We want a driverless six-row ride-on rice transplanter. Contractors and big rice farms can't find drivers for the three weeks when everything has to go in. It should plant a field on its own while one person on the bund hands it seedlings, and that person must still be able to climb on and drive it by hand. Think 200 a year, at a works cost of about €16,000 with all the electronics.

Rows are 300 mm apart, hills adjustable from 140 to 190 mm, planting depth from 15 to 35 mm, at 1.4 m/s or better. Fields have 150 to 200 mm of mud on a hard pan. I want 300 mm under the belly, measured from the pan, and the planting end 350 mm clear of the mud for turning. Seedlings come as mats of 580 x 280 mm, 7 kg wet, grown in trays 300 mm wide. Carry twelve ready to plant and eight spare, plus a 100 kg rider. It has to hold on a 15 degree ramp, work four hours on a filling or charge, follow its line within 50 mm and turn itself round at the headland. Any stop button, a remote, or a lost position or radio link must stop it.

Keep it under 900 kg empty, 2.5 m wide for the trailer and 3.2 m high for the shed door. Customers already stock 12 V LB1 batteries (EN 50342) and survey antennas with the 5/8-11 thread, so use those. We're an ordinary farm machinery works: welding, presses, sheet and tube work, machining, gear cutting, paint and assembly. Around us are foundries, forges, die casters, plastics and rubber moulders, extruders, spring makers, electronics houses and the usual hydraulics and driveline dealers.

# The design

**What the mud and the mats ask for**

Loaded, the machine may weigh 800 kg empty + 140 kg of mats + 100 kg of rider = 1,040 kg, or 10.2 kN. The ramp needs 10.2 × sin 15° = 2.6 kN. For heavy mud I allow a pull of about half the weight, 5.3 kN, which is 2,400 N m on wheels of 450 mm radius.

**Design decisions**

1. **Diesel, not battery.** 2,400 N m at 38 rpm is 9.6 kW. Four hours of that is 38 kWh, or about 255 kg of cells at 150 Wh/kg. They would replace a 72 kg engine and 12 kg of fuel, and push the machine past 900 kg. I take a 14 kW three-cylinder diesel and a 14 L tank.

2. **Tall, narrow wheels with dropped drives.** The front wheels are 650 mm and the rear ones 900 mm. With the gearbox at front wheel height, its lowest bolt boss would be 325 − 134 = 191 mm above the pan. So both axles lie at 560 mm. Bevel legs drop the front drive by 235 mm, and spur cases drop the rear one by 110 mm. The ratios from the countershaft, 14.44 in front and 20 behind, match the wheel radii, so the axles don't fight each other.

3. **Hydrostatic drive.** A stepped gearbox would need clutch and shift actuators; here one lever sets speed and direction.
   - The unit gives 39 N m at relief. Times 72.2 to the rear wheels, that is 2.8 kN m or 6.3 kN of pull, before losses.
   - The 18:90 final drives come last, so the rear cross shaft sees at most 2,890 / 5 = 578 N m, when the brake is on. Its side clutches carry 600 N m, only 4% more, and free the inner rear wheel in a turn.
   - The wheel shafts are 42CrMo4 with a 30 mm hexagon. Half the peak torque gives about 290 MPa of shear where the end is bored for its bolt.

4. **Steering that a rider can take over.** A 15 N m hollow-shaft motor sits under the steering wheel, and a boosted 10.5:1 gear follows. The front tyre runs 135 mm outside the kingpin. I put the hub's bevel wheel inboard, so the kingpin shaft's torque opposes the tyre's pull. The lever left is 325/2 − 135 = 27.5 mm.

5. **Planter on a parallelogram behind the rear axle.** A single pivot would tip the tray as it rises. The 600 mm links keep it upright, with 467 mm of lift and 112 mm of drop.
   - The 55 mm cylinder pushes 19 kN at 80 bar. At full height this lifts 19 × 220/763 = 5.5 kN, against about 2.5 kN of loaded planter and hitch.
   - A roll pin lets the planter tilt 7° each way. Its actuator gives 1,500 N × 0.23 m = 345 N m; mats and tray, about 130 kg, take 130 × 9.81 × 0.19 = 242 N m at the end of their stroke with the planter fully tilted.

6. **Rotary heads with two arms per row.** At full speed each row plants 680 hills a minute. A single crank arm would turn at 680 rpm; a two-armed rotor needs 340.
   - The claw must enter the mat nearly level and the mud steeply. Non-circular gears do this but need special cutting.
   - I use round gears, module 1.5, with planets on eccentrics 10 mm off the arms' axes. Drag links turn the arms, so the claw meets the mat 20° below level and the mud at 71°.
   - A cam-released rod pushes each plug off its claw.

7. **Hill spacing taken after the speed change.** The planting drive branches off behind the hydrostatic unit, so spacing doesn't depend on speed. A 15-tooth change wheel gives 2,827 × 0.9 / 18 = 141 mm at a tenth of wheel slip. Wheels of 17, 19, 20 and 21 teeth come in a box with each machine, for 160, 179, 188 and 198 mm. From 19 teeth up they take the second chain in the box, with 92 links instead of 90; the clutch then slides at most 4 of the 7 mm that its slots allow either way. A limiter at 45 N m protects the heads.

8. **One shuttling tray.** It moves 280 mm, 14 mm per pick, and twelve belts advance the mats at each end of the stroke. The bite is adjustable from 8 to 17 mm. Separate trays would need six shuttles.

9. **Three floats, 600 mm apart.** The outer two follow the rear wheels and smooth their ruts before the claws plant on either side. One lever moves all three pivots and sets the depth. The centre float's angle commands the lift.

10. **Racks that double as the mast.** Four shelves a side hold the spare mats, with lips 302 mm apart for the nursery trays. Their posts carry a crossbar with two antennas 1,440 mm apart, which give heading as well as position.

11. **A stop that needs no current.** Opening the stop circuit cuts the fuel, frees the hydrostatic drive and lets a spring apply the 40 N m brake. At the wheels that is 2,890 N m, or 6.4 kN.

**How 200 a year get made**

- **Frame, planter beam, racks, handrails:** S235 and S355 tube and plate, sawn, bent or laser-cut, then welded. No press tools to pay off.
- **Gearbox, chain cases, rotary cases, arm housings:** A356, sand-cast with 2° draft and milled. Even 1,200 chain case halves a year don't justify a die; one pattern serves both halves.
- **Bevel cases and final drives:** sand-cast iron, which takes the tapped M8 and M12 joints.
- **Gears:** spur gears in 42CrMo4, hobbed, induction-hardened and ground; head gears in case-hardened 16MnCr5.
- **Bonnet, dash, floor, deck, tank cover, bumper, tray sides:** vacuum-formed ASA with 4° draft. Cheap moulds serve the cost aim. Plywood, 18 mm thick, carries people under floor and deck.
- **Shelves:** injection-moulded PP. At 1,600 alike a year, they repay a mould.
- **Floats:** roto-moulded HDPE with a 4 mm wall, since they must be hollow and closed.
- **Tray:** aluminium sheet and extrusions, running in acetal shoes.

**Bought in**

Engine, hydrostatic unit, differential, side clutches, bevel gear sets, brake, steering gear and motor, cylinder, actuators, cardan shaft, reversing screw, chains, tyres, seat and guidance electronics.

**Wires and oil**

- The gearbox is also the oil tank. Oil runs through a filter to the pumps, then through steering booster and lift valve and back.
- A sealed cabinet on the right rack feeds a junction box on the lift tower. The tray cameras' leads hang in a free loop that takes up the stroke.

**Building and servicing it**

1. Weld and coat the frames.
2. Fit the steering gear, then the front and rear axles, built on the bench.
3. Fit engine, belt, guards and tie rods.
4. Add the lift, the planter's drive line and the planter, then the wheels.
5. Fit tank, battery, floor, radiator, bonnet and dash, then the steering column.
6. Add handrails, racks, deck, seat, cabinet and crossbar.

Each wheel comes off with one M16 bolt. The change wheel slides off the clutch shaft's free end. The gearbox halves are reamed together and stay a pair.

**Against the brief**

The changes named below aren't in the model yet: it still has the 14 L tank, the 30 mm rear hexagons and the cross shaft's 20 mm squares.

- Six rows at 300 mm: met.
- Hills 140 to 190 mm: five steps, from 141 mm as fitted to 141 × 21 / 15 = 198 mm with the largest change wheel in the box, but only at a tenth of slip. With none, the closest is 2,827 / 18 = 157 mm, so the box needs smaller wheels, to be chosen from measured slip.
- Depth 15 to 35 mm: met, 10 to 40 mm.
- Speed 1.4 m/s: met by gearing, 1.6 m/s with a tenth of slip. In heavy mud the wheels take 5.3 × 1.4 / 0.9 = 8.2 kW; whether the engine's other 5.8 kW cover losses, planter and pumps has to be worked out.
- Belly 300 mm: met, 360 mm under the chain pan. The wheel drives hang lower, down to 240 mm in front and about 280 mm behind.
- Planting end 350 mm clear: met with the planter level, about 410 mm over the deepest mud. At its full 7° tilt the low end clears only about 320 mm, so the controller levels it as it lifts for a turn, which takes up to 230 × sin 7° / 25 = 1.1 s.
- Twelve mats and eight spare: there is room for all. Shelf and seat loads are to be tested.
- Ramp: the brake's 6.4 kN covers 2.6 kN. Tyre grip and tipping with the planter raised are to be tested.
- Four hours: missed in heavy mud. It runs about 4.5 h at a mean engine output of 9.6 kW and 0.27 kg/kWh, but only about 3 h at the full 14 kW; to be tested. Before release the tank must grow to 20 L, a tenth over the 14 × 4 × 0.27 / 0.84 = 18 L burnt at full power; room for it beside the battery has to be worked out.
- Driving by hand: met, with steps, seat, steering wheel, travel lever and brake pedal.
- Stop buttons and remote: each opens the stop relay. That it still stops with this one relay's contact welded isn't shown; a second contact in series has to be designed in.
- Line within 50 mm, and stopping on lost position or link: to be tested.
- Headland turn: to be tested, and not straight into the next pass. Full lock gives a radius of 1.1 to 1.4 m, and the next pass needs 0.9 m, so it drives a small loop.
- Mass under 900 kg: about 800 kg, an estimate to be weighed.
- Width 2.5 m: met, 2.22 m over the shelves. Height 3.2 m: met, 2.89 m to the radio aerial.
- LB1 battery and 5/8-11 antennas: met.
- €16,000: not costed; suppliers' prices and shop hours must first be added up. Formed panels, sand castings, round gears and stock sections serve it.

Trade-offs I accept, except where a change or open work is named:
- Both axles are bolted solid, so on an uneven pan a wheel can unload. This stays open: the wheel loads have to be calculated, and the front axle hung on a pivot if grip or steering suffers.
- If one rear wheel takes the whole peak torque, its shaft sees about 580 MPa of shear and can yield. A broken shaft would drop that corner of the machine, so before release the rear hexagons must grow to 38 mm, for 580 × (30/38)³ = 285 MPa; the rest of the shaft, its bearings, seals and hub have to be worked out with them. The cross shaft's squares would see 578,000 / (0.208 × 19.9³) = 353 MPa, so they and the side clutches must grow too, to sizes still to be found.
- The single brake works through the drive line, so a rear wheel freed by its side clutch isn't braked until the clutch re-engages. The junction box therefore feeds the side clutches only while the brake's coil has current. The controller also cuts them off as soon as the pedal moves or it brakes by itself, so that their springs close them as braking starts; how soon they catch, and the jolt on the drive, have to be tested.
- Steady loads take about 31 A of the alternator's 40 A; steering peaks come from the battery.
- Some large laser-cut pieces need their edges dressed by hand.

design.py (build123d, millimetres) builds the pieces and their assembly, and ends with product, the parts list, where each made piece names the folder of its shop programs. Part 1 of 7:

FILE: design.py
"""Driverless six-row ride-on rice transplanter.

x runs forward from the rear axle, y to the left, z up from the hard pan under the mud.
"""
import math
from bisect import bisect
from collections import defaultdict
from contextlib import contextmanager
from functools import cache
from itertools import accumulate

from build123d import *


def sin(degrees):
    return math.sin(math.radians(degrees))


def cos(degrees):
    return math.cos(math.radians(degrees))


def polar(r, angle, about=(0, 0)):
    return about[0] + r * cos(angle), about[1] + r * sin(angle)


def circle_of(d, count=4, start=45, about=(0, 0)):
    return [polar(d / 2, start + k * 360 / count, about) for k in range(count)]


# ---------------------------------------------------------------- general practice
DRAFT, BACKLASH = 2, 0.08  # degrees on castings; modules on gear teeth
TIGHT = {25: 24.95, 35: 34.93, 45: 44.92}  # bores of the hubs that are shrunk on and keyed
PORT, PORT_BOSS = 18, 34  # oil ports, M18 x 1.5
SUCTION_PORT, SUCTION_BOSS = 33, 50  # M33 x 2, for a hose of 25 bore
RELIEF = 24  # long shafts are ground down to this beyond their bearing seats; the seals run on it
SQUARE, SQUARE_FLATS, SQUARE_LENGTH = 20, 19.9, 34  # the bores of couplings and clutches, and the shaft ends that slide into them

# ---------------------------------------------------------------- planting drive
ROW, CASE_YS = 300, (-600, 0, 600)
HEAD_X, HEAD_Z, CROSS_Z = -1223, 330, 295  # rotary shafts, and the height of the cross shaft
CHAIN_06B, CHAIN_TEETH = 9.525, 15
CASE_SPAN = 45.5 * CHAIN_06B
CASE_SLOPE = math.degrees(math.asin((CROSS_Z - HEAD_Z) / CASE_SPAN))
CROSS_X = HEAD_X + CASE_SPAN * cos(CASE_SLOPE)
CASE_ROOM, TENSIONER_X, TENSIONER_PINS = 31, 70, [(-15, -27), (15, -27)]  # the pins from the crown of the tensioner's shoe
CASE_BOLTS = [(TENSIONER_X + x, y) for x in (-33, 33) for y in (-40, 40)]
CASE_HANGER_BOLTS, CASE_DOWELS = (262, 368), (-40, 315)  # from the rotary shaft
CASE_HALF, CASE_NOSE, CASE_HUB = 25, 56, 42  # faces from the case's middle: side, rotary boss, cross shaft boss
HEX, HEX_HOLE, SLEEVE_HALF = 14, 14.2, 44  # the cross shaft, and the bores and sleeves that it drives

# Rotary head, z outward from the chain case's middle. The planets keep their attitude, but run on eccentrics beside the arms' axes and
# turn the arms through drag links: the claw enters the mat 20 degrees below level and the mud at 71, so the plant is set upright
HEAD_MODULE, SUN_TEETH, IDLER_TEETH, HEAD_BACKLASH, HEAD_PHASE = 1.5, 41, 21, 0.03, -40  # the planets are as large as the sun
IDLER_R = HEAD_MODULE * (SUN_TEETH + IDLER_TEETH) / 2
PLANET_R, ECCENTRIC = 2 * IDLER_R, 10
ARM_R = PLANET_R - ECCENTRIC
PLANET_PIN, DRAG_LINK, CRANK = 22, 21.5, 18
PLANET_ANGLE, CRANK_LEAD = 74, 42  # the planet's pin above level, and the crank ahead of the claw
ROTOR_JOINT, ROTOR_ROOM, ROTOR_DEPTH = 84, 17, 7  # the inner and the outer half's depth
ROTOR_IN, ROTOR_OUT, CAMSHAFT_FOOT, CAMSHAFT_SCREW = 25, 24, 33, 28.5  # from the joint
GEAR_LEVEL, GEAR_WIDTH, LINK_LEVELS, CRANK_DISC = -10.5, 10, (-5.3, -0.3), 6
ROTOR_SCREWS = [(x, y) for x in (-65, 65) for y in (-40.5, 40.5)]
ROTOR_CAVITY = [(-PLANET_R, 0, 35.5), (PLANET_R, 0, 35.5)]
# Planting arm, x along the push rod; its rim lies at ARM_RIM and z runs in from there
ARM_RIM, ARM_DEPTH, ARM_GUTS = 159, 16, 12
ARM_HUB = ARM_RIM - ROTOR_JOINT - ROTOR_OUT - 0.5
ARM_CAVITY = [(0, 0, 20), (29, -1, 11), (47.5, 27.5, 9.5), (-16, 28, 9)]
ARM_SCREWS = [(-27, 6), (52, 5)]
ARM_TOP, ARM_NOSE, CLAW_TIP, CLAW_SCREWS, CLAW_SETTING = 45, (54, 75), 128, (59, 70), 2.5
ROD_Y, ROD_LENGTH, ROD_HEAD, SPRING_SEAT = 27, 85, (-8, 11.5), -23
LEVER_PIVOT, LEVER_LONG, LEVER_NOSE, LEVER_SWING = (29, 0), 27, (-14.2, -6.3), 17  # 16 of stroke at the rod
ROD_HEAD_X = LEVER_PIVOT[0] - LEVER_LONG * sin(LEVER_SWING)
CUSHION = 6  # meets the bush after 15.4 of stroke and stops the rod; the lever's nose stays 1 off the cam's base circle
CAM_LOW, CAM_HIGH, CAM_LAG, CAM_FLAT = 9.5, 17, 18, 4  # the rod strikes just before the claw's lowest point
SUN_PIN, ARM_SET_SCREWS, ARM_FLAT = 46, (115, 125), 9  # the first two from the chain case's middle

# ---------------------------------------------------------------- wheels and drive line
WHEELBASE, FRONT_TRACK, REAR_TRACK = 1030, 1080, 1200
FRONT_R, REAR_R, FRONT_RIM, REAR_RIM, REAR_RIM_TUBE = 325, 450, 520, 770, (34, 3)  # the rear rim is measured on its tube's middle
WHEEL_HEX, HUB_D, HUB_LENGTH = 30, 70, 60  # the hubs slide on hexagons
HUB_SLEEVE, SLEEVE_LENGTH, HUB_SEAL, HUB_BOLT, HUB_BOLT_DEPTH = 45, 25, 62, 16, 34  # one bolt clamps hub, sleeve, bearing and the rear gear against the shaft's collar
AXLE_Z = 560  # front axle, countershaft, propeller shaft and rear cross shaft
MODULE, PINION, WHEEL, FINAL_WHEEL = 3, 18, 65, 90  # spur teeth
BEVEL_MODULE, BEVEL_PINION, BEVEL_WHEEL, BEVEL_FACE = 4, 15, 30, 18
STAGE, FINAL_STAGE = MODULE * (PINION + WHEEL) / 2, MODULE * (PINION + FINAL_WHEEL) / 2
COUNTER_X, REAR_CROSS_X = WHEELBASE - STAGE, math.sqrt(FINAL_STAGE ** 2 - (AXLE_Z - REAR_R) ** 2)
# Bevel case, from the gears' apex: z along the wheel gear, x along the pinion
BEVEL_HALF, BEVEL_SEAT, BEVEL_LID, BEVEL_NECK, PINION_BACK = 52, 44, 66, 100, 73
BEVEL_BORE, LID_D, LID_BOLTS, NECK_D, NECK_BOLTS = 134, 170, circle_of(152), 110, circle_of(92)
GEARBOX_HALF, GEARBOX_ROOM, FINAL_Y, FINAL_PAD, FINAL_NOSE = 62, 50, 470, 44, 50
LEG_D, LEG_BOLTS, LEG_FLANGE, LEG_SPIGOTS = 150, circle_of(122, 6, 30), 12, (60, 70)  # the joints that carry a wheel's leg
LEG_NECK, LEG_DOWELS, NECK_DOWELS = (87, 105), circle_of(122, 2, 0), circle_of(92, 2, 90)  # back and face of a front leg's flange
GEARBOX_PORTS, FINAL_PORT, FINAL_PORT_FACE, SIDE_CLUTCH = [(-STAGE / 2, -84), (-52, 100)], polar(118, 145), 30, 80
GEARBOX_SHAFTS = {"axle": (0, 0), "counter": (-STAGE, 0), "input": (-STAGE, STAGE)}
GEARBOX_CAVITY = [(0, 0, 105), (-STAGE, STAGE, 52), (-STAGE, 0, 105)]
GEARBOX_BOLTS = [polar(121, 15), polar(121, -55), (-STAGE / 2, -121), polar(121, 225, (-STAGE, 0)), polar(121, 160, (-STAGE, 0)), (-52, 164)]
GEARBOX_DOWELS = [polar(118, -20), polar(118, 190, (-STAGE, 0))]
FINAL_CAVITY = [(0, 0, 142), (FINAL_STAGE, 0, 70)]
FINAL_BOLTS = [*(polar(157, a) for a in (70, 140, 220, 290)), *(polar(85, a, (FINAL_STAGE, 0)) for a in (40, -40))]
FINAL_DOWELS = [polar(155, a) for a in (105, 255)]
PROP_Y = -GEARBOX_HALF - BEVEL_NECK
KINGPIN_Y, AXLE_TUBE = 405, (70, 4)
# The clutch's shaft and the feed pinion are both level, so the cardan shaft's two joints cancel at every height
PTO_Y, PTO_Z, PTO_FLANGE_X, CLUTCH_FACE, SPACING_X, YOKE = 260, 455, 60, 255, 355, 45
CHAIN_08B, SPACING_TEETH = 12.7, (27, 15)  # hills 141 apart at a tenth of wheel slip; the small wheels in the box, of 17 to 21 teeth, give 160 to 198
ENGINE_X, CRANK_Z, BELT_Y, PULLEY_D = 1520, 660, 210, 140
ENGINE_FEET, BEARER_Z, MOUNT = [(x, y) for x in (-120, 120) for y in (-130, 130)], 540, 30

# ---------------------------------------------------------------- chassis
RAIL_Y, RAIL_W, RAIL_Z, RAIL_ENDS = 265, 40, (690, 750), (-65, 1770)
BAR, FLOOR_Z, DECK_Z, SIDE_Y = 30, 780, 1020, 800  # cross tubes, and the levels of their tops
BAR_END = SIDE_Y - 20
TANK_BAR_X, STEP_BAR_X, COLUMN_BAR_X, OUTRIGGER_X, NOSE_BAR_X = 470, 805, 1310, 1470, 1755
DECK_BARS_X = (-50, 420, 590)
AXLE_XS, HANGER_BOLTS = {"Front": WHEELBASE, "Rear": REAR_CROSS_X}, {"Front": (-40, 0, 200, 240), "Rear": (-130, -90, 90, 130)}
STEERING_BEAM, STEERING_BEAM_Z, STEERING_PLATE = (60, 30), 560, 12  # the cross member under the steering gear, and its bracket's thickness
RADIATOR, RADIATOR_POST_Y, RADIATOR_BOLTS_Z, BAFFLE = (36, 376, 380), 207, (70, 290), 2  # it stands on the column bar
# Guards under the left rail: first and last x, underside, inner edge
BELT_GUARDS = {"Fan guard": (760, 990, 602, 160), "Belt guard": (1072, 1283, 585, 187), "Pulley guard": (1463, 1601, 575, 173)}
GUARD_SHEET, GUARD_WALL_Y, BELT_COVER_BOLTS = 2, BELT_Y + 20, (1360, 1540, 1700)
TOWER_BEAM_X, FLOOR_BEARER_YS = 130, (400, 575, 682)
STUB_BOLT_Y, GUARD_TUBE_Y = (700, 740), 562

# ---------------------------------------------------------------- steering and speed control
WHEEL_AT, COLUMN_LEAN, STEERING_WHEEL_D = (1020, 0, 1450), 12, 400
COLUMN_TOP, STEERING_GEAR_TOP, PITMAN_DROP = 45, 740, 1010  # down the column from the wheel
PITMAN_KNEE, PITMAN_REACH, PITMAN_SPREAD, KNUCKLE_ARM, STEER_RATIO, STEER_LOCK = 60, 62, 22, (105, 62), 10.5, 39  # the inner wheel turns 45
KNUCKLE_LOCKS, STOP_TAB, STOP_HORN = (45.7, 34.7), 30, 124  # the inner and the outer wheel's lock; the tab's width, and the reach of the horns that meet it
TRUNNION_AT, TRUNNION, SPEED_ARM, ACTUATOR = (865, 135, 614), 16, 110, 290
FILTER_AT, PEDAL_AT = (1190, 175, 660), (1150, -362)  # the oil filter's seat, and the brake pedal's foot

# ---------------------------------------------------------------- lift
LINK, LINK_GAP, LINK_DROOP, LINK_PIN, ROLL = 600, 220, 7, 25, 7
LIFT_DROP, LIFT_TRAVEL = 11, 48  # 110 down, to follow shallow mud, and 470 up
LINK_FRONT = (5, 640)  # the lower link's pivot on the tower
HITCH_AT = (LINK_FRONT[0] - LINK * cos(LINK_DROOP), LINK_FRONT[1] - LINK * sin(LINK_DROOP))
TOWER_Y, PLATE = 72, 8
ROLL_Z, ROLL_X, ROLL_ARM_Y, ROLL_ARM_X = 480, (-780, -640), -230, -643

# ---------------------------------------------------------------- planter frame and mat tray
BEAM_X, BEAM_Z, BEAM, BEAM_END = -745, 415, 50, 900
FLOAT_Z, FLOAT_TOP, FLOAT_PIVOT, FLOAT_LINK, FLOAT_SWING = 175, 210, (-1005, 255), (-700, 300), 6  # the soles lie on the mud
FOOT_SCREWS = [(x, y) for x in (-85, 29) for y in (-12, 12)]  # of the bracket that tows a float, from its pivot
# The centre float's front pin turns the sensor's lever, whose spring presses the float's nose through the water onto the mud
SENSOR_AT, SENSOR_TAIL, SENSOR_ANCHOR, SENSOR_LEVER = (-780, 362), (60, 200), (-875, 432), (12, 17)
# The depth lever raises and lowers all three floats' pivots: it plants 10 to 40 deep, and is drawn at 33
DEPTH_BAR, DEPTH_HEX, DEPTH_LEVER, DEPTH_LEVER_ANGLE, DEPTH_RANGE, QUADRANT_Y = (-935, 252), 17, 195, 15, (9, 34), 700
STAY_Y, GUARD_Y, GUARD_Z, GUARD_X = 700, 1090, 295, (-1090, -690)
MARKER_PATH, MARKER_STUB = [(-745, 400), (-570, 810), (-390, 925), (-300, 1070)], (-766, 334)
MARKER_SOCKET, MARKER_EYE = (60, 40, 20), (-753, 457)  # the frame that the arm stands on, and the eye for its cord
# Tray: u runs up the bed from its lower edge, w stands out of it toward the seedlings
TRAY_AT, TRAY_SLOPE, TRAY_STRAIGHT, TRAY_R, TRAY_TURN, TRAY_LIP = (-1010, 389), 56.5, 700, 950, 24, 45
BED, DIVIDER, TRAY_HALF, SHUTTLE = 2, (12, 30), 900, 140
TRAY_RAILS_U, SHOE_W, PAD_W, PICK_BOLT_U = (94, 675), -34, -42, 28
PICK_SETTING = 4.5  # the pick-off rail slides so far either way, for a bite of 8 to 17
BITE_FINGER, BITE_FINGER_Y, BITE_LEVER_ANGLE = 34, -46, -15  # one lever moves the rail by a finger beside each chain case
FEED_STOP, FEED_STOP_D, FEED_SETTING, RACE_PIN = (90, 312), 14, 10, 14  # the feed lever's stop moves 10 degrees either way, for a feed of 8 to 17
HOLD_US, HOLD_W, HOLD_BAR_W, HOLD_OFFSET = (40, 600), 33, 80, 70  # the rods that hold the mats down, and their cross bars
FEED_U, FEED_W, FEED_PULLEY_D, FEED_BELT, FEED_OFFSET, PULLEY_PIN = (190, 510), -25, 44, 80, 65, 48
FEED_HANGER_YS, FEED_LEVER_Y, FEED_SWING, CAM_TIMING, NUT_Y = (-600, 0, 600), -300, 32, 30, 300
SCREW_SPAN, SCREW_ANGLE, SCREW_CHAIN_Y, SCREW_PLATE_YS, SCREW_LEAD = 20 * CHAIN_06B, 106, -70, (-449.5, 490), 28
SCREW_AT = polar(SCREW_SPAN, SCREW_ANGLE, (CROSS_X, CROSS_Z))
SIDE_COVER = [(-25, 1, 9), (25, 1, 30), (100, -80, 30), (360, -64, 500), (760, -58, 800), (1025, -134, 60), (1100, -150, 20), (1176, -80, 20),
              (1000, -4, 500), (760, 46, 800), (300, 46, 900), (60, 38, 100), (-25, 28, 9)]
SIDE_COVER_SCREWS = [(u, -20) for u in (142, 385, 628)]
TRAY_CAMERA_AT, TRAY_CAMERA_Y, STALK_U = (-745, 1220), TRAY_HALF - 2.5, 640

# ---------------------------------------------------------------- bodywork
SKIN, COWL_SKIN, PANEL, FORM_DRAFT = 3, 2, 22, 4  # walls of the formed panels and of bonnet and dash, height of the floor's rim, degrees
PAINT = 0.08  # between a formed cover's rim and the frame
FLOOR_TOP = FLOOR_Z + PAINT + PANEL
FLOOR_PLAN = [(808, 560, 30), (1520, 560, 200), (1830, 400, 150)]
FLOOR_SCREWS = [(x, s * y) for x, y in ((COLUMN_BAR_X, 490), (OUTRIGGER_X, 400), (NOSE_BAR_X, 220)) for s in (-1, 1)]
DECK_PLAN = [(-90, 778, 40), (630, 778, 60)]
DECK_SCREWS = [(x, y) for x in (DECK_BARS_X[0], DECK_BARS_X[2]) for y in (-620, -330, 330, 620)]
SEAT_BOLTS = [(x, y) for x in DECK_BARS_X[1:] for y in (-110, 110)]
TANK_COVER_PLAN, TANK_COVER_HEIGHT = [(450, 500, 40), (804, 500, 50)], 186
TANK_FLUTES, FLUTE_R, FLUTE_LEAN = (578, 624), 30, 5.7  # they stiffen its sides, and run out toward the rim
COWL_X = 1300  # the seam between dash and bonnet
BONNET = [(COWL_X, 292, 1292), (1400, 290, 1264), (1520, 280, 1200), (1640, 256, 1112), (1775, 215, 1030)]  # x, half width, top
BONNET_VENTS = [[(1365, 850), (1480, 850), (1468, 915), (1345, 915)], [(1505, 850), (1625, 850), (1610, 915), (1493, 915)],
                [(1338, 940), (1464, 940), (1450, 1010), (1330, 1010)], [(1489, 940), (1603, 940), (1578, 1005), (1476, 1010)]]
COWL_MID = FLOOR_Z + 2
DASH = [(905, 152, 1085, 1175, 1130), (990, 182, 1020, 1222, 1105), (1060, 212, 900, 1246, 985), (1130, 255, 720, 1264, 800), (1210, 275, 640, 1280, COWL_MID),
        (COWL_X - 2, 288, 600, 1290, COWL_MID)]  # x, half width, bottom, top, widest level
COWL_POWER = 3.2  # how square the sections of bonnet and dash are
DASH_VENT = [(1075, 1126), (1165, 1105), (1225, 1135), (1212, 1172), (1075, 1154)]  # in both sides
# More cooling air comes in through the dash's back (y, z) and left side (x, z), and leaves by the bonnet's vents and open floor
DASH_INLETS = [[(s * 10, z), (s * 140, z), (s * 140, z + 72), (s * 10, z + 72)] for s in (-1, 1) for z in (828, 916)]
DASH_SIDE_INLETS = [[(1150, z), (1278, z), (1278, z + 72), (1150, z + 72)] for z in (842, 928, 1014)]
COWL_CLIPS_X, CLIP_SCREW = {"Bonnet": (1335, 1560), "Dash": (1180, 1265), "Tank cover": (520, 700)}, 19
BUMPER_X, BUMPER_Z, BUMPER_HALF, BUMPER_DEPTH = 1778, (625, 776), 440, 70
LUG_X, FLOOR_LUG, LUG_SCREWS = 1787, (30, 70, 25), (-24, 24)  # steel lugs on the bumper plate carry the mast and the radar
LUG_TOP = BUMPER_Z[1] + 3 + FLOOR_LUG[2]
MAST_PATH = [(LUG_X, 0, LUG_TOP), (LUG_X, 0, 1010), (1990, 0, 1410)]
RADAR_AT = (LUG_X, -330)
SEAT_BACK_X = 270

RAIL_TUBE, STEP_TUBE, RACK_TUBE = 28, 19, 32
COPE, STUB_COPE, STEP_COPE = 6, 8, 11  # a coped end stops so far from the axis of the tube that it sits on
HANDRAIL = [(95, DECK_Z - BAR / 2 + COPE), (95, 1190), (45, 1420), (12, 1730), (312, 1730), (438, 1295), (535, 985), (735, FLOOR_Z - BAR / 2), (1500, FLOOR_Z - BAR / 2)]
HANDRAIL_BRACE_Z, REAR_RAIL, RAIL_TIE, RAIL_TIE_Z = 1234, (-50, 747, 1635), 25, 1380
DECK_GUSSET = [(-73, 0), (97, 0), (97, -54, 8), (-36, -31, 20)]  # under the deck rail
STEP_LOOP, STEP_SPLAY = [(782, RAIL_TUBE / 2 - STEP_COPE), (782, -50), (815, -275), (1130, -275), (1158, -50), (1158, RAIL_TUBE / 2 - STEP_COPE)], 10
STEP_STAY_FOOT, STEP_STAY_LEAN = -205, 11
BOARD_CLAMP_Z, BOARD_TOP, KEYPAD_X = 1480, 1680, 170

POSTS_X, RACK_Y, HOOP_Z, CROSSBAR_Z = (1265, 1585), 720, 2290, 2535
RACK_FOOT_Z = FLOOR_Z + 3 + PLATE
SHELF, SHELF_LEVELS, SHELF_RIM, SHELF_TILT = (680, 362), [1125 + 348 * k for k in range(4)], 22, 5
SHELF_CUPS = (60, 220)  # screws, outward from the inner edge
CABINET_AT, CABINET = (1435, 1192), (450, 250, 110)
TERMINAL_Z = 1470
CROSSBAR_KIT = {"Whip aerial": (500,), "Radio aerial": (380, 200), "Short aerial": (-112,), "Camera pod": (-200,), "Inertial unit": (-50,), "Beacon": (430,), "Mirror": (620,)}
HANGING_KIT = ("Inertial unit", "Beacon", "Mirror")


# ---------------------------------------------------------------- materials and finishes
S235, S355, C45, CRMO = "mild steel S235", "structural steel S355", "steel C45", "alloy steel 42CrMo4"
CASE_STEEL, SHAFTING, BRONZE = "case-hardening steel 16MnCr5", "hardened shaft steel", "phosphor bronze"
IRON, A356, AL_SHEET, AL_PROFILE = "cast iron", "aluminium A356", "aluminium 5052-H32", "aluminium 6063-T6"
BLACK, DARK, WHITE, GREY = "#2b2a2c paint", "#4a4c50 paint", "#e9e7e2 paint", "#8b8d90 paint"
TURQUOISE, IVORY, SLATE = "#17a5b3 plastic", "#e2e0da plastic", "#55575b plastic"
STEEL, ZINC, ALUMINIUM = "steel", "zinc steel", "aluminium"

PIECES = {}
CUT = Mode.SUBTRACT
X, Y, Z = Vector(1, 0, 0), Vector(0, 1, 0), Vector(0, 0, 1)
SIDES = {"right": -1, "left": 1}
FLIP = Rot(180, 0, 0)


def up(z):
    return Pos(0, 0, z)


def made(name, material, finish, **more):
    """Enters a piece that the shop makes in the list of pieces."""
    PIECES[name] = {"folder": name.lower().replace(" ", "_").replace("-", "_"), "material": material, "finish": finish, **more}
    return cache


def bought(name, sold_as, finish=None, **more):
    """Enters a standard part or a unit that is sold as such."""
    PIECES[name] = {"bought": sold_as, **({"finish": finish} if finish else {}), **more}
    return cache


def tapped(d, points, way, depth, pitch=None):
    """The tapped holes of a bought unit, or those that take a made stud."""
    return [{"male": False, "d": d, "pitch": pitch or PITCH[d], "from": list(p), "to": list(Vector(p) + way * depth)} for p in points]


# ---------------------------------------------------------------- features
def rounded_path(points, radius=0, closed=False):
    """Straights through the points, joined by arcs; radius is one for all corners or one for each."""
    points = [Vector(p) for p in points]
    radii = radius if isinstance(radius, list) else [radius] * len(points)
    corners = []
    for k, (p, r) in enumerate(zip(points, radii)):
        if not r or not closed and k in (0, len(points) - 1):
            corners.append((p, None, p))
            continue
        back, on = (points[k - 1] - p).normalized(), (points[(k + 1) % len(points)] - p).normalized()
        half = math.radians(back.get_angle(on)) / 2
        leg = r / math.tan(half)
        corners.append((p + back * leg, p + (back + on).normalized() * (r / math.sin(half) - r), p + on * leg))
    edges = []
    for k, (start, middle, end) in enumerate(corners):
        if middle is not None:
            edges.append(Edge.make_three_point_arc(start, middle, end))
        following = corners[(k + 1) % len(corners)][0]
        if (closed or k < len(corners) - 1) and (following - end).length > 1e-6:
            edges.append(Edge.make_line(end, following))
    return Wire(edges)


def outline(points, radius=0):
    """A flat face from (x, y) or (x, y, corner radius)."""
    face = Face(rounded_path([p[:2] for p in points], [p[2] if len(p) > 2 else radius for p in points], closed=True))
    return face if face.normal_at().Z > 0 else -face


def hull(circles, grow=0):
    """The face inside a belt laid round circles (x, y, r), which are listed anticlockwise."""
    circles = [(Vector(x, y), r + grow) for x, y, r in circles]
    leave = [math.degrees(math.atan2((b - a).Y, (b - a).X) - math.acos((ra - rb) / (b - a).length))
             for (a, ra), (b, rb) in zip(circles, circles[1:] + circles[:1])]
    edges = []
    for k, (centre, r) in enumerate(circles):
        start, sweep_angle = leave[k - 1], (leave[k] - leave[k - 1]) % 360
        on = [centre + Vector(polar(r, start + sweep_angle * f)) for f in (0, 0.5, 1)]
        following, r_next = circles[(k + 1) % len(circles)]
        edges += [Edge.make_three_point_arc(*on), Edge.make_line(on[2], following + Vector(polar(r_next, leave[k])))]
    return Face(Wire(edges))


def slab(face, start, end, plane=Plane.XY, mode=Mode.ADD):
    """Extrudes a face between two levels of a plane."""
    extrude(plane.offset(min(start, end)) * face, abs(end - start), dir=plane.z_dir, mode=mode)


def block(x0, x1, y0, y1, z0, z1, radius=0, mode=Mode.ADD):
    slab(outline([(x0, y0), (x1, y0), (x1, y1), (x0, y1)], radius), z0, z1, mode=mode)


def rounds(d, start, end, at=((0, 0),), axis="z", mode=Mode.ADD, d_end=None):
    """Cylinders or cones along an axis, one at each pair of the other two coordinates."""
    way = {"x": X, "y": Y, "z": Z}[axis] * (1 if end > start else -1)
    feet = [{"x": (start, a, b), "y": (a, start, b), "z": (a, b, start)}[axis] for a, b in at]
    planes = [Plane(foot, z_dir=way) for foot in feet]
    height = abs(end - start)
    add([Solid.make_cone(d / 2, d_end / 2, height, p) if d_end else Solid.make_cylinder(d / 2, height, p) for p in planes], mode=mode)


def bores(d, start, end, at=((0, 0),), axis="z"):
    rounds(d, start, end, at, axis, CUT)


def spin(profile, mode=Mode.ADD):
    """Revolves a profile of (diameter, z) or (diameter, z, corner radius) about z."""
    revolve(Plane.XZ * outline([(d / 2, *rest) for d, *rest in profile]), Axis.Z, mode=mode)


def bush(bore, outside, length, edge=0.5):
    """A plain ring with a lead-in on each edge."""
    e = 2 * edge
    spin([(bore + e, 0), (outside - e, 0), (outside, edge), (outside, length - edge), (outside - e, length),
          (bore + e, length), (bore, length - edge), (bore, edge)])


def flat_path(points):
    return [(x, 0, z) for x, z in points]


def pipe(points, d, wall=0, radius=None):
    """Tube or rod bent along the points."""
    path = rounded_path(points, radius or 2.5 * d)
    plane = Plane(points[0], z_dir=Vector(points[1]) - Vector(points[0]))
    section = Face(Wire.make_circle(d / 2, plane), [Wire.make_circle(d / 2 - wall, plane)] if wall else [])
    sweep(section, path)


def notch(d, *tubes):
    """Copes a tube's end to the tubes (point, way) of diameter d that it is welded to."""
    add([Solid.make_cylinder(d / 2, 2 * d, Plane(Vector(point) - way * d, z_dir=way)) for point, way in tubes], mode=CUT)


def box_tube(w, h, wall, length):
    """Rectangular hollow section along z, w along x."""
    with BuildSketch() as section:
        RectangleRounded(w, h, 2 * wall)
        RectangleRounded(w - 2 * wall, h - 2 * wall, wall, mode=CUT)
    extrude(section.sketch, length)


def strip(points, t, radius, y0, y1):
    """Sheet of thickness t folded along (x, z) points of its middle, with an inside radius."""
    path = rounded_path([(x, y0, z) for x, z in points], radius + t / 2)
    across = (path % 0).cross(Y) * (t / 2)
    start, width = path @ 0, Y * (y1 - y0)
    sweep(Face(Wire.make_polygon([start - across, start + across, start + across + width, start - across + width])), path)


def keyway(d, middle, length, side=1):
    """DIN 6885 A key seat on the +x or -x side of a shaft."""
    width, _, depth, _ = KEYS[d]
    slab(hull([(0, middle + s * (length - width) / 2, width / 2) for s in (-1, 1)]), side * (d / 2 - depth), side * d, Plane.YZ, CUT)


def keyed_bore(d, start, end, size=None):
    """Bore with a DIN 6885 key slot on its +x side."""
    width, _, _, depth = KEYS[d]
    bores(size or d, start, end)
    block(0, d / 2 + depth, -width / 2, width / 2, start, end, mode=CUT)


def square_end(end, inward):
    """Four flats on a shaft's end; inward is 1 where the shaft runs on toward +z."""
    slab(outline(circle_of(60)) - outline(circle_of(SQUARE_FLATS / cos(45))), end, end + inward * SQUARE_LENGTH, mode=CUT)


def square_bore(start, end):
    slab(outline(circle_of((SQUARE + 0.05) / cos(45))), start, end, mode=CUT)


def swapped(points):
    return [(b, a) for a, b in points]


def ticks(r, middle, half, about=(0, 0)):
    """Corners of a quadrant's edge, with a notch for each of the settings 8, 11, 14 and 17."""
    return [polar(r - depth, middle + half * k / 3 + math.degrees(side / r), about) for k in (-3, -1, 1, 3) for side, depth in ((-2.5, 0), (0, 2.5), (2.5, 0))]


def hexagon(across):
    return outline(circle_of(across / cos(30), 6, 0))


def flank(module, teeth, backlash):
    """Three points (radius, half angle) of a 20 degree involute flank, and the root radius."""
    pitch = module * teeth / 2
    base, root, tip = pitch * cos(20), pitch - 1.25 * module, pitch + module
    involute = lambda r: math.tan(math.acos(base / r)) - math.acos(base / r)
    half = lambda r: math.degrees((math.pi * module / 2 - backlash) / (2 * pitch) + involute(pitch) - involute(r))
    low = max(base, pitch - 0.9 * module)
    return [(r, half(r)) for r in (low, pitch, tip)], root


def spur(module, teeth, backlash=BACKLASH):
    """Outline of a spur gear with a tooth on +x."""
    points, root = flank(module, teeth, backlash * module)
    step, foot, edges = 360 / teeth, points[0][1] + math.degrees(0.1 * module / root), []
    for k in range(teeth):
        up, down = ([polar(r, k * step + s * a) for r, a in points] for s in (-1, 1))
        gap = [polar(root, k * step + foot), polar(root, (k + 1) * step - foot)]
        edges += [Edge.make_line(polar(root, k * step - foot), up[0]), Edge.make_three_point_arc(*up), Edge.make_line(up[2], down[2]),
                  Edge.make_three_point_arc(*down[::-1]), Edge.make_line(down[0], gap[0]), Edge.make_line(*gap)]
    return Face(Wire(edges))


def pad(x0, x1, y0, y1, z0, z1):
    """A cast block that has its sizes at z = 0 and leans in above."""
    lean = [z * math.tan(math.radians(DRAFT)) for z in (z0, z1)]
    loft([Pos(0, 0, z) * outline([(x0 + e, y0 + e), (x1 - e, y0 + e), (x1 - e, y1 - e), (x0 + e, y1 - e)], 3 - e) for z, e in zip((z0, z1), lean)], ruled=True)


def coil(wire, outer, fitted_length, **_):
    """The room that a coil spring takes."""
    with BuildSketch() as ring:
        Circle(outer / 2)
        Circle(outer / 2 - wire, mode=CUT)
    extrude(ring.sketch, fitted_length)


def tub(cavity, depth, wall, bosses=(), posts=(), stock=0, pockets=()):
    """A cast case half, open at z = 0. bosses (x, y, d, inner face, outer face) stand on its floor; posts (x, y, d, top) rise
    from the joint; pockets widen the cavity. stock is the machining allowance on the joint and on the bosses' outer faces."""
    lean = lambda z: -z * math.tan(math.radians(DRAFT))
    for grow, mode in ((wall, Mode.ADD), (0, CUT)):
        for room in (cavity, *pockets):
            loft([Pos(0, 0, z) * hull(room, grow + lean(z)) for z in (-stock, depth + grow)], ruled=True, mode=mode)
    for x, y, d, inner, outer in bosses:
        rounds(d, depth + 1, outer + stock, [(x, y)], d_end=d + 2 * lean(outer + stock - depth - 1))
        if inner < depth:
            rounds(d, depth + 1, inner, [(x, y)], d_end=d + 2 * lean(depth + 1 - inner))
    for x, y, d, top in posts:
        rounds(d - 2 * lean(stock), -stock, top, [(x, y)], d_end=d + 2 * lean(top))


def tube(d, wall, length):
    with BuildSketch() as section:
        Circle(d / 2)
        Circle(d / 2 - wall, mode=CUT)
    extrude(section.sketch, length)


def shaft(*steps):
    """A turned shaft from (diameter, z) pairs: the first gives its start, each other one a step and where it ends."""
    (_, z), profile = steps[0], []
    for d, end in steps[1:]:
        profile += [(d, z), (d, end)]
        z = end
    (d0, z0), (d1, z1) = profile[0], profile[-1]
    spin([(0, z0), (d0 - 2, z0), (d0, z0 + 1), *profile[1:-1], (d1, z1 - 1), (d1 - 2, z1), (0, z1)])


def both_sides(half):
    """An outline that is symmetric about the x axis, from its +y half."""
    return [(x, -y, *r) for x, y, *r in half] + half[::-1]


def dish(plan, height, edge, inset=0, below=0, dimples=(), seat=10, seat_wall=SKIN, draft=FORM_DRAFT):
    """A drafted solid for a formed cover: its outside, or with inset = wall its inside. Dimples reach down to z = 0 for screws."""
    slope = math.tan(math.radians(draft))
    rim = outline(plan).outer_wire()
    grow = below * slope - inset / cos(draft)
    base = Face(rim.offset_2d(grow) if grow else rim)
    solid = Solid.extrude_taper(Pos(0, 0, -below) * (base if base.normal_at().Z > 0 else -base), Z * (height + below - inset), draft)
    solid = solid.fillet(edge - inset, solid.faces().sort_by(Axis.Z)[-1].edges())
    floor, top = 0 if inset else seat_wall, height - inset
    foot = seat + 0.68 * inset
    mouth = foot + 0.4 * (top - floor)
    well = Plane.XZ * outline([(0, floor), (foot, floor), (mouth, top, 9 - inset), (mouth + 6.5, top), (mouth + 6.5, top + 1), (0, top + 1)])
    for x, y in dimples:
        solid -= Pos(x, y) * Solid.revolve(well, 360, Axis.Z)
    return solid


def formed(plan, height, edge, dimples=(), **seats):
    add(dish(plan, height, edge, 0, 0, dimples, **seats))
    add(dish(plan, height, edge, SKIN, 2, dimples, **seats), mode=CUT)
    if dimples:
        bores(6.6, -1, SKIN + 1, dimples)


def section(x, half, z0, z1, mid, powers):
    """A rounded outline across x, widest at mid, with a power for its top and its bottom: 2 is an ellipse, 4 nearly square."""
    edges = []
    for high, power in zip((z1 - mid, z0 - mid), powers):
        turns = [k * math.pi / 400 for k in range(401)]
        lean = math.tan(math.radians(FORM_DRAFT)) * abs(high)
        rise = [abs(math.sin(t)) ** (2 / power) if 0 < k < 400 else 0 for k, t in enumerate(turns)]
        fine = [Vector(x, (half - lean * r) * math.copysign(abs(math.cos(t)) ** (2 / power), math.cos(t)), mid + high * r) for t, r in zip(turns, rise)]
        run = [0, *accumulate((b - a).length for a, b in zip(fine, fine[1:]))]
        spots = [(bisect(run, s := run[-1] * k / 12) - 1, s) for k in range(1, 12)]
        points = [fine[0], *(fine[i] + (fine[i + 1] - fine[i]) * ((s - run[i]) / (run[i + 1] - run[i])) for i, s in spots), fine[-1]]
        ways = [Vector(0, -lean, way * high).normalized() * (run[-1] / 12) for way in (1, -1)]
        edges.append(Edge.make_spline(points, ways, parameters=list(range(13)), scale=False))
    return Wire(edges)


def even(rows, count=44):
    """Rows at even steps, on curves that pass through the given ones and never overshoot them."""
    steps = [math.hypot(b[0] - a[0], max(abs(v - u) for u, v in zip(a[1:4], b[1:4]))) for a, b in zip(rows, rows[1:])]
    rates = [[(v - u) / h for u, v in zip(a, b)] for a, b, h in zip(rows, rows[1:], steps)]
    slopes = [rates[0], *([2 * p * q / (p + q) if p * q > 0 else 0 for p, q in zip(a, b)] for a, b in zip(rates, rates[1:])), rates[-1]]
    out = []
    for i in range(count):
        s, k = i * sum(steps) / (count - 1), 0
        while k < len(steps) - 1 and s > steps[k]:
            s, k = s - steps[k], k + 1
        t, h = s / steps[k], steps[k]
        out.append([(1 + 2 * t) * (1 - t) ** 2 * a + t * (1 - t) ** 2 * h * p + t * t * (3 - 2 * t) * b + t * t * (t - 1) * h * q
                    for a, b, p, q in zip(rows[k], rows[k + 1], slopes[k], slopes[k + 1])])
    return out


def sculpted(rows, powers, nose, inset=0):
    """A smooth solid through rows (x, half width, bottom, top, widest level); the last row is rounded off over the depth nose.
    With inset it is the room inside a wall of that thickness."""
    x, half, z0, z1, mid = rows[-1]
    way = math.copysign(1, x - rows[0][0])
    tip = [(x - way * nose * (1 - math.sqrt(1 - f * f)), half * f, mid + (z0 - mid) * f, mid + (z1 - mid) * f, mid) for f in (1, 0.97, 0.9, 0.8, 0.65, 0.5, 0.35)]
    rows, wires = even(rows[:-1] + tip), []
    for k, row in enumerate(rows):
        a, b = rows[max(k - 1, 0)], rows[min(k + 1, len(rows) - 1)]
        run, slopes = abs(b[0] - a[0]), [abs(b[i] - a[i]) for i in (1, 2, 3)]
        back = inset * slopes[2] / math.hypot(run, slopes[2]) if k else 0
        half, bottom, top = ((inset * math.hypot(run, s) - back * s) / run for s in slopes)
        wires.append(section(row[0] - way * back, row[1] - half, row[2] + bottom, row[3] - top, row[4], powers))
    return Solid.make_loft(wires)


def bevel_gear(teeth, mate, back, hub, nose=0, bore=25):
    """A straight bevel gear with its apex at the origin, a tooth on +x and its back face at z = back; an inner hub ends at z = nose.
    The pinion is shrunk on its shaft's end, and the wheel slides on two keys."""
    cone, pitch = math.degrees(math.atan2(teeth, mate)), BEVEL_MODULE * teeth / 2
    virtual = teeth / cos(cone)
    points, root = flank(BEVEL_MODULE, virtual, BACKLASH * BEVEL_MODULE)
    heel = lambda r: (r * cos(cone), BEVEL_MODULE * mate / 2 - (r - BEVEL_MODULE * virtual / 2) * sin(cone))
    side = [(root, points[0][1]), *points]
    rays = [polar(heel(r)[0] / heel(r)[1], k * 360 / teeth + s * a / cos(cone)) for k in range(teeth) for s in (-1, 1) for r, a in side[::-s]]
    toe = 1 - BEVEL_FACE * sin(cone) / pitch
    (r_tip, z_tip), (r_root, z_root) = heel(points[-1][0] + 0.2), heel(root - 0.5)
    loft([Face(Wire.make_polygon([(x * z, y * z, z) for x, y in rays])) for z in (z_tip * toe - 1, z_root + 1)], ruled=True)
    spin([(0, z_root * toe), (2 * r_root * toe, z_root * toe), (2 * r_tip * toe, z_tip * toe), (2 * r_tip, z_tip), (2 * r_root, z_root), (0, z_root)], Mode.INTERSECT)
    spin([(0, z_root), (2 * r_root, z_root), (hub, back - 2), (bore + 8, back - 2), (bore + 8, back), (0, back)])
    if nose:
        rounds(bore + 19, nose, z_root)
    keyed_bore(bore, nose, back, bore + 0.02 if nose else TIGHT[bore])
    if nose:
        width, _, _, slot = KEYS[bore]
        block(-bore / 2 - slot, 0, -width / 2, width / 2, nose, back, mode=CUT)


# ---------------------------------------------------------------- standard parts
PITCH = {3: 0.5, 4: 0.7, 5: 0.8, 6: 1, 8: 1.25, 10: 1.5, 12: 1.75, 16: 2, PORT: 1.5, SUCTION_PORT: 2}
LOCK_NUTS = {5: 6.2, 6: 7, 8: 9.2, 12: 14.4}  # height with the nylon ring
HEX_HEADS = {5: (8, 3.5, 4.7), 6: (10, 4, 5.2), 8: (13, 5.3, 6.8), 10: (16, 6.4, 8.4), 12: (18, 7.5, 10.8), 16: (24, 10, 14.8)}  # across flats, bolt head, nut
CAP_HEADS = {3: (5.5, 2.5), 4: (7, 3), 5: (8.5, 4), 6: (10, 5), 8: (13, 6)}  # diameter, socket
BOLT_LENGTHS = {6: (12, 16, 25, 45, 60, 70), 8: (45, 55, 80), 12: (70,)}  # the through bolts that are stocked
BEARINGS = {6003: (17, 35, 10), 6005: (25, 47, 12), 6007: (35, 62, 14), 6205: (25, 52, 15), 6207: (35, 72, 17), 6804: (20, 32, 7), "NJ205": (25, 52, 15)}
KEYS = {17: (5, 5, 3, 2.3), 20: (6, 6, 3.5, 2.8), RELIEF: (8, 7, 4, 3.3), 25: (8, 7, 4, 3.3), 35: (10, 8, 5, 3.3), 45: (14, 9, 5.5, 3.8)}  # width, height, seat, slot


@cache
def make_bolt(d, length):
    across, height, _ = HEX_HEADS[d]
    with BuildPart() as part:
        slab(hexagon(across), 0, height)
        rounds(d, -length, 0)
    return part.part


@cache
def make_cap_screw(d, length):
    head, socket = CAP_HEADS[d]
    with BuildPart() as part:
        spin([(0, -length), (d, -length), (d, 0), (head, 0), (head, d), (0, d)])
        slab(hexagon(socket), d * 0.45, d, mode=CUT)
    return part.part


@cache
def make_tapping_screw(d, length):
    with BuildPart() as part:
        spin([(0, -length), (d - 2, -length), (d, 2 - length), (d, 0), (2 * d - 0.1, 0), (2 * d - 0.1, 0.7 * d, 2), (0, 0.7 * d)])
        block(-2.5, 2.5, -0.5, 0.5, 1.2, d, mode=CUT)
        block(-0.5, 0.5, -2.5, 2.5, 1.2, d, mode=CUT)
    return part.part


@cache
def make_nut(d):
    across, _, height = HEX_HEADS[d]
    with BuildPart() as part:
        slab(hexagon(across), 0, height)
        Hole(d / 2)
    return part.part


@cache
def make_lock_nut(d):
    across, _, height = HEX_HEADS[d]
    with BuildPart() as part:
        slab(hexagon(across), 0, height)
        rounds(0.94 * across, height, LOCK_NUTS[d], d_end=0.8 * across)
        Hole(d / 2)
    return part.part


@bought("Set screw", "ISO4026 M6x8")
def make_set_screw():
    with BuildPart() as part:
        spin([(0, -8), (4.8, -8), (6, -7.4), (6, 0), (0, 0)])
        slab(hexagon(3), -2.5, 0, mode=CUT)
    return part.part


def set_screw_hole(outside, z=0):
    """M6, from +y into a hub's bore."""
    bores(6, 0, outside / 2 + 2, [(0, z)], "y")


def set_screw_thread(bore, outside, z=0):
    return tapped(6, [(0, outside / 2, z)], -Y, (outside - bore) / 2)


@bought("Washer M10", "ISO7089 M10")
def make_washer_m10():
    with BuildPart() as part:
        tube(20, 4.75, 2)
    return part.part


def grommet(hole, bore, sheet):
    half = sheet / 2
    with BuildPart() as part:
        spin([(bore, -half - 2), (hole + 5, -half - 2), (hole + 5, -half), (hole, -half), (hole, half), (hole + 1, half), (hole, half + 2), (bore, half + 2)])
    return part.part


@cache
def make_dowel(d, length):
    with BuildPart() as part:
        spin([(0, 0), (d - 1, 0), (d, 0.5), (d, length - 0.5), (d - 1, length), (0, length)])
    return part.part


@cache
def make_bearing_ring(number, inner):
    bore, outside, width = BEARINGS[number]
    race, ball, play = bore + 0.32 * (outside - bore), 0.1 * (outside - bore), 0 if inner else 0.1
    wall, low, high = bore - 0.02 if inner else outside, 0.35 * width + play, 0.65 * width - play
    with BuildPart() as part:
        race += 6 * play
        spin([(wall, 0), (race, 0), (race, low), (race - ball, low), (race - ball, high), (race, high), (race, width), (wall, width)])
    return part.part


@cache
def make_seal(bore, outside):
    """Radial lip seal, 7 wide; without a bore, a sealing cap."""
    with BuildPart() as part:
        lip = [(bore + 0.1, 5), (bore + 0.1, 2), (bore + 3, 0)] if bore else [(0, 7), (0, 4), (outside - 6, 4), (outside - 6, 0)]
        spin([*lip, (outside, 0), (outside, 7), *([(bore + 3, 7)] if bore else [])])
    return part.part


@cache
def make_key(d, length):
    """Lies along z with its seat face on x = 0."""
    width, height, _, _ = KEYS[d]
    with BuildPart() as part:
        slab(hull([(0, s * (length - width) / 2, width / 2 - 0.01) for s in (-1, 1)]), 0, height, Plane.YZ)
    return part.part


def stud(d, length, z=0):
    """The male thread of a bought unit, from z down."""
    return [{"male": True, "d": d, "pitch": PITCH[d], "from": [0, 0, z], "to": [0, 0, z - length]}]


def port_fitting(nipple=0, bore=0):
    """ISO 9974 stud end with its sealing ring; z = 0 on the port's face."""
    with BuildPart() as part:
        spin([(0, -12), (PORT, -12), (PORT, 0), (23, 0), (23, 3), (0, 3)])
        slab(hexagon(17), 3, 11)
        if nipple:
            rounds(nipple, 11, 22)
        if bore:
            Hole(bore / 2)
    return part.part


@bought("Oil plug", "screw plug DIN 910 M18 x 1.5 with sealing ring", ZINC, material=S235, threads=stud(PORT, 12))
def make_oil_plug():
    return port_fitting()


@bought("Breather plug", "filler plug M18 x 1.5 with breather valve and sealing ring", "brass", material="brass C360", threads=stud(PORT, 12))
def make_breather_plug():
    return port_fitting(14)


@bought("Hose union", "straight union ISO 8434-1, 12L to M18 x 1.5, with sealing ring", ZINC, material=S235, threads=stud(PORT, 12))
def make_hose_union():
    return port_fitting(16, 10)


@bought("Suction elbow", "adjustable elbow M33 x 2 with sealing ring, bore 22, tail and clamp for a 25 suction hose", ZINC, material=S235, threads=stud(SUCTION_PORT, 12))
def make_suction_elbow():
    with BuildPart() as part:
        spin([(0, -12), (SUCTION_PORT, -12), (SUCTION_PORT, 0), (40, 0), (40, 3), (32, 3), (32, 58, 6), (0, 58)])
        slab(hexagon(41), 3, 13)
        rounds(26, 0, 46, [(0, 40)], "x")
        bores(22, -12, 53)
        bores(21.5, 0, 46, [(0, 40)], "x")
    return part.part


@bought("Grease nipple", "grease nipple DIN 71412 A M6 x 1", ZINC, material=S235, threads=stud(6, 5.5))
def make_grease_nipple():
    with BuildPart() as part:
        spin([(0, -5.5), (6, -5.5), (6, 3), (4.5, 5), (6.5, 7.5, 2), (4, 10), (0, 10)])
        slab(hexagon(7), 0, 3)
    return part.part


def shoulder_screw(length):
    """ISO 7379, shoulder 10, M8: z = 0 is the shoulder's end."""
    spin([(0, -13), (8, -13), (8, 0), (9.95, 0), (9.95, length), (16, length), (16, length + 7), (0, length + 7)])
    slab(hexagon(5), length + 3, length + 7, mode=CUT)


@bought("Pivot screw", "shoulder screw ISO 7379 10 x 20, M8", "blackened steel", material=CRMO, threads=stud(8, 13))
def make_pivot_screw():
    with BuildPart() as part:
        shoulder_screw(20)
    return part.part


@bought("Pivot pin", "shoulder screw ISO 7379 10 x 50, M8", ZINC, material=CRMO, threads=stud(8, 13))
def make_pivot_pin():
    with BuildPart() as part:
        shoulder_screw(50)
    return part.part


@bought("Float pin", "shoulder screw ISO 7379 10 x 70, M8", ZINC, material=CRMO, threads=stud(8, 13))
def make_float_pin():
    with BuildPart() as part:
        shoulder_screw(70)
    return part.part


def chain_band(span, small, large, pitch):
    """Roller chain round two sprockets, the first at the origin and the second on +x; its links straddle the teeth."""
    wheels = [(0, 0, sprocket_tip(small, pitch)), (span, 0, sprocket_tip(large, pitch))]
    slab(hull(wheels, 1.5), -0.6 * pitch, 0.6 * pitch)
    slab(hull(wheels, 0.03), -0.32 * pitch, 0.32 * pitch, mode=CUT)
    slab(hull(wheels, -0.65 * pitch), -0.6 * pitch, 0.6 * pitch, mode=CUT)


def sprocket_tip(teeth, pitch):
    return pitch / (2 * sin(180 / teeth)) + 0.19 * pitch


CHAIN_BACK = sprocket_tip(CHAIN_TEETH, CHAIN_06B) + 1.5


def sprocket(teeth, pitch):
    """ISO 606 plate wheel about z = 0."""
    with BuildSketch() as plate:
        Circle(sprocket_tip(teeth, pitch))
        with PolarLocations(pitch / (2 * sin(180 / teeth)), teeth):
            Circle(pitch / 3, mode=CUT)
    extrude(plate.sketch, 0.28 * pitch, both=True)


# ================================================================ chassis; flat pieces lie in xy, with y upward in the machine
RAIL_MID = sum(RAIL_Z) / 2


@made("Side rail", S355, BLACK)
def make_side_rail():
    with BuildPart() as part:
        box_tube(RAIL_W, RAIL_Z[1] - RAIL_Z[0], 3, RAIL_ENDS[1] - RAIL_ENDS[0])
        bores(17.5, -RAIL_W, RAIL_W, [(0, x - RAIL_ENDS[0]) for x in SLEEVE_XS], "x")
        for way, xs in ((-1, [x for name in BELT_GUARDS for x in guard_bolts(name)]), (1, BELT_COVER_BOLTS)):
            bores(6, 0, way * RAIL_W, [(0, x - RAIL_ENDS[0]) for x in xs], "y")
    return part.part


SLEEVE_XS = [x + dx for end, x in AXLE_XS.items() for dx in HANGER_BOLTS[end]]


@made("Rail sleeve", S235, BLACK)
def make_rail_sleeve():
    """Welded flush in the rail, so that the axle's bolts clamp through solid steel."""
    with BuildPart() as part:
        tube(17.2, 2.3, RAIL_W)
    return part.part

@made("Tower beam", S355, BLACK)
def make_tower_beam():
    """Takes the planter's weight from the tower to the rails, right above the rear axle."""
    with BuildPart() as part:
        box_tube(RAIL_W, RAIL_Z[1] - RAIL_Z[0], 3, 2 * RAIL_Y + RAIL_W)
    return part.part


def cross_tube(start, end, holes=(), panel_holes=()):
    """Square tube along z from start to end; M8 bolts, and the panels' M6 bolts, pass through it along y."""
    with BuildPart() as part:
        box_tube(BAR, BAR, 2, end - start)
        if holes:
            bores(9, -BAR, BAR, [(0, y - start) for y in holes], "y")
        if panel_holes:
            bores(6.6, -BAR, BAR, [(0, y - start) for y in panel_holes], "y")
    return part.part


def either(*ys):
    return [s * y for y in ys for s in (-1, 1)]


@made("Tank bar", S355, BLACK)
def make_tank_bar():
    return cross_tube(-500, 500)


@made("Step bar", S355, BLACK)
def make_step_bar():
    return cross_tube(-BAR_END, BAR_END, either(STUB_BOLT_Y[0]))


@made("Column bar", S355, BLACK)
def make_column_bar():
    return cross_tube(-BAR_END, BAR_END, either(*STUB_BOLT_Y), either(FLOOR_SCREWS[1][1]))


@made("Outrigger", S355, BLACK)
def make_outrigger():
    return cross_tube(RAIL_Y - RAIL_W / 2, BAR_END, STUB_BOLT_Y, [FLOOR_SCREWS[3][1]])


@made("Nose bar", S235, BLACK)
def make_nose_bar():
    return cross_tube(-380, 380, (), either(FLOOR_SCREWS[5][1]))


@made("Deck bar", S355, BLACK)
def make_deck_bar():
    return cross_tube(-BAR_END, BAR_END, either(STUB_BOLT_Y[0], SEAT_BOLTS[1][1]), either(330, 620))


@made("Deck bearer", S235, BLACK)
def make_deck_bearer():
    return cross_tube(DECK_BARS_X[1] + BAR / 2, DECK_BARS_X[2] - BAR / 2)


@made("Floor bearer", S235, BLACK)
def make_floor_bearer():
    return cross_tube(STEP_BAR_X + BAR / 2, COLUMN_BAR_X - BAR / 2)


@made("Deck post", S235, BLACK)
def make_deck_post():
    return cross_tube(RAIL_Z[1], DECK_Z - BAR)


@made("Tower plate", S355, BLACK)
def make_tower_plate():
    x, z = LINK_FRONT
    rear, front, top = DECK_BARS_X[0] - BAR / 2, TANK_BAR_X - BAR / 2, DECK_Z - BAR
    half = RAIL_W / 2 + 0.3
    with BuildPart() as part:
        slab(outline([(x - 35, z - 30, 30), (x + 60, z - 30, 30), (front, RAIL_Z[1] - 10, 5), (front, FLOOR_Z - 2), (DECK_BARS_X[1] + BAR / 2, FLOOR_Z - 2, 10),
                      (DECK_BARS_X[1] + BAR / 2, top), (rear, top), (rear, z + LINK_GAP - 40, 60)]), 0, PLATE)
        slab(outline([(185, 735), (370, 790), (370, 930), (185, 930)], 25), 0, PLATE, mode=CUT)
        block(TOWER_BEAM_X - half, TOWER_BEAM_X + half, RAIL_Z[1] - 0.5, 2 * RAIL_Z[1] - RAIL_Z[0], 0, PLATE, 5, CUT)
        bores(LINK_PIN + 0.3, 0, PLATE, [(x, z), (x, z + LINK_GAP)])
        bores(8, 0, PLATE, VALVE_BOLTS)
    return part.part


VALVE_BOLTS = [(190, 960), (270, 960)]


BEARER_SECTION = [(-RAIL_Y, RAIL_Z[0]), (-RAIL_Y, BEARER_Z - 3), (RAIL_Y, BEARER_Z - 3), (RAIL_Y, RAIL_Z[0])]


@made("Engine bearer", S355, BLACK)
def make_engine_bearer():
    """The engine slides in the slots, to fit the belt and to tension it."""
    with BuildPart() as part:
        strip(BEARER_SECTION, 6, 10, -57, 33)
        for _, y in ENGINE_FEET[:2]:
            slab(hull([(y, -13, 5.5), (y, 13, 5.5)]), BEARER_Z - 6, BEARER_Z, mode=CUT)
    return part.part


STEERING_BEAM_X, STEERING_BEAM_END = COLUMN_BAR_X + (STEERING_BEAM[0] - BAR) / 2, RAIL_Y - RAIL_W / 2 - PLATE


@made("Steering beam", S355, BLACK)
def make_steering_beam():
    """Takes the tie rods' push just above the pitman arm; the belt passes over it."""
    with BuildPart() as part:
        box_tube(*STEERING_BEAM, 3, 2 * STEERING_BEAM_END)
    return part.part


@made("Steering hanger", S355, BLACK)
def make_steering_hanger():
    """Laps the rail's inner wall, and closes the steering beam's end."""
    half, under = STEERING_BEAM[0] / 2 + 6, STEERING_BEAM_Z - STEERING_BEAM[1] / 2 - 6
    with BuildPart() as part:
        block(STEERING_BEAM_X - half, STEERING_BEAM_X + half, under, RAIL_Z[1] - 10, 0, PLATE, 6)
        bores(8, 0, PLATE, [(STEERING_BEAM_X, STEERING_BEAM_Z - 8)])  # vent and drain
    return part.part


@made("Steering bracket", S355, BLACK)
def make_steering_bracket():
    """Spans from the column bar down to the steering beam, with the gear between them."""
    with BuildPart() as part:
        block(-70, 70, STEERING_BEAM_Z - 6, FLOOR_Z - 4, 0, STEERING_PLATE, 10)
        bores(11, 0, STEERING_PLATE, STEERING_BOLTS)
    return part.part


STEERING_BOLTS = [(y, z) for y in (-45, 45) for z in (630, 710)]


SPACING_SPAN, SPACING_SLOPE = math.hypot(PTO_Y - PROP_Y, PTO_Z - AXLE_Z), math.degrees(math.atan2(PTO_Z - AXLE_Z, PTO_Y - PROP_Y))
CLUTCH_PLATE, PAN_BOLTS = 10, [(-50, -66), (20, -66)]  # along the chain and across it, from the clutch's shaft


@made("Clutch bracket", S235, BLACK)
def make_clutch_bracket():
    """Hangs on the left rail. The clutch slides in the slots to tension the spacing chain."""
    rail, under, top = RAIL_Y - PTO_Y, RAIL_Z[0] - PTO_Z, RAIL_Z[1] - PTO_Z
    notch = [(rail + s * (RAIL_W / 2 + 0.3), z) for s in (1, -1) for z in (top, under)[::s]]
    with BuildPart() as part:
        slab(outline([(-85, -70, 15), (55, -100, 25), (55, top, 10), *notch, (-45, top, 10), (-85, 60, 100)]), 0, CLUTCH_PLATE)
        Hole(23)
        for x, y in NECK_BOLTS:
            slab(hull([(x - 7, y, 4.5), (x + 7, y, 4.5)]), 0, CLUTCH_PLATE, mode=CUT)
        bores(6.6, 0, CLUTCH_PLATE, [polar(down, SPACING_SLOPE + 90, polar(along, SPACING_SLOPE)) for along, down in PAN_BOLTS])
    return part.part


PAN_SECTION = [(1, -53), (1, -84), (52, -84), (52, -26)]


@made("Chain pan", S235, BLACK)
def make_chain_pan():
    """Keeps the wheels' mud off the spacing chain; y runs along the chain from the clutch's shaft"""
    with BuildPart() as part:
        strip(PAN_SECTION, 2, 3, -SPACING_SPAN - 70, 50)
        bores(6.6, 0, 2, PAN_BOLTS, "x")
    return part.part


ACTUATOR_FOOT, ACTUATOR_REACH = TRUNNION_AT[2] - TRUNNION, RAIL_Y + 10 - TRUNNION_AT[1] - SPEED_ARM
ACTUATOR_BRACKET = [(ACTUATOR_REACH, RAIL_Z[0]), (ACTUATOR_REACH, ACTUATOR_FOOT - 4), (-20, ACTUATOR_FOOT - 4)]


@made("Actuator bracket", S235, BLACK)
def make_actuator_bracket():
    """Hangs under the left rail; the speed actuator's rear eye lies under its foot."""
    with BuildPart() as part:
        strip(ACTUATOR_BRACKET, PLATE, 10, -20, 20)
        bores(8, ACTUATOR_FOOT - PLATE, ACTUATOR_FOOT)
    return part.part


@made("Bumper plate", S235, BLACK)
def make_bumper_plate():
    with BuildPart() as part:
        block(-BUMPER_HALF + 15, BUMPER_HALF - 15, BUMPER_Z[0] - 4, BUMPER_Z[1] + 3, 0, PLATE, 20)
        slab(outline([(-200, 655), (200, 655), (200, 735), (-200, 735)], 20), 0, PLATE, mode=CUT)
        bores(6, 0, PLATE, BUMPER_SCREWS)
    return part.part


@made("Floor lug", S235, BLACK, threads=tapped(8, [(0, y, 0) for y in (0, *LUG_SCREWS)], -Z, FLOOR_LUG[2]))
def make_floor_lug():
    """Stands through the floor; z = 0 is its top."""
    length, width, height = FLOOR_LUG
    with BuildPart() as part:
        block(-length / 2, length / 2, -width / 2, width / 2, -height, 0)
        bores(8, -height, 0, [(0, y) for y in (0, *LUG_SCREWS)])
    return part.part


BUMPER_SCREWS = [(y, sum(BUMPER_Z) / 2) for y in (-330, 330)]


@made("Battery tray", S235, BLACK)
def make_battery_tray():
    with BuildPart() as part:
        block(TANK_COVER_PLAN[0][0] - 4, TANK_COVER_PLAN[1][0], -540, 540, 0, 3, 10)
        bores(6.6, 0, 3, STRAP_SCREWS)
        bores(5.5, 0, 3, [(x, y) for x in COWL_CLIPS_X["Tank cover"] for y in either(TANK_COVER_PLAN[0][1] + CLIP_SCREW)])
        bores(50, 0, 3, [STORE_HOLE])
        bores(20.4, 0, 3, [FUEL_HOLE])
    return part.part


@bought("Large grommet", "rubber grommet for a 50 hole, bore 42", "black rubber", material="rubber NBR")
def make_large_grommet():
    return grommet(50, 42, 3)


STORE_X, STORE, TANK_Y, BATTERY_Y, FILLER = 630, (207, 175), -200, 310, (690, -340)  # length and height of an EN 50342 LB1 battery
TANK_HALF, BATTERY_HALF, STORE_HOLE, FUEL_HOLE = 220, 87.5, (STORE_X, 140), (764, -20)
STRAP_SCREWS = [(STORE_X + x, y) for x in (-120, 120) for y in (TANK_Y, BATTERY_Y)]


@made("Store stop", S235, BLACK)
def make_store_stop():
    with BuildPart() as part:
        block(-60, 60, -5, 5, 0, 10)
    return part.part
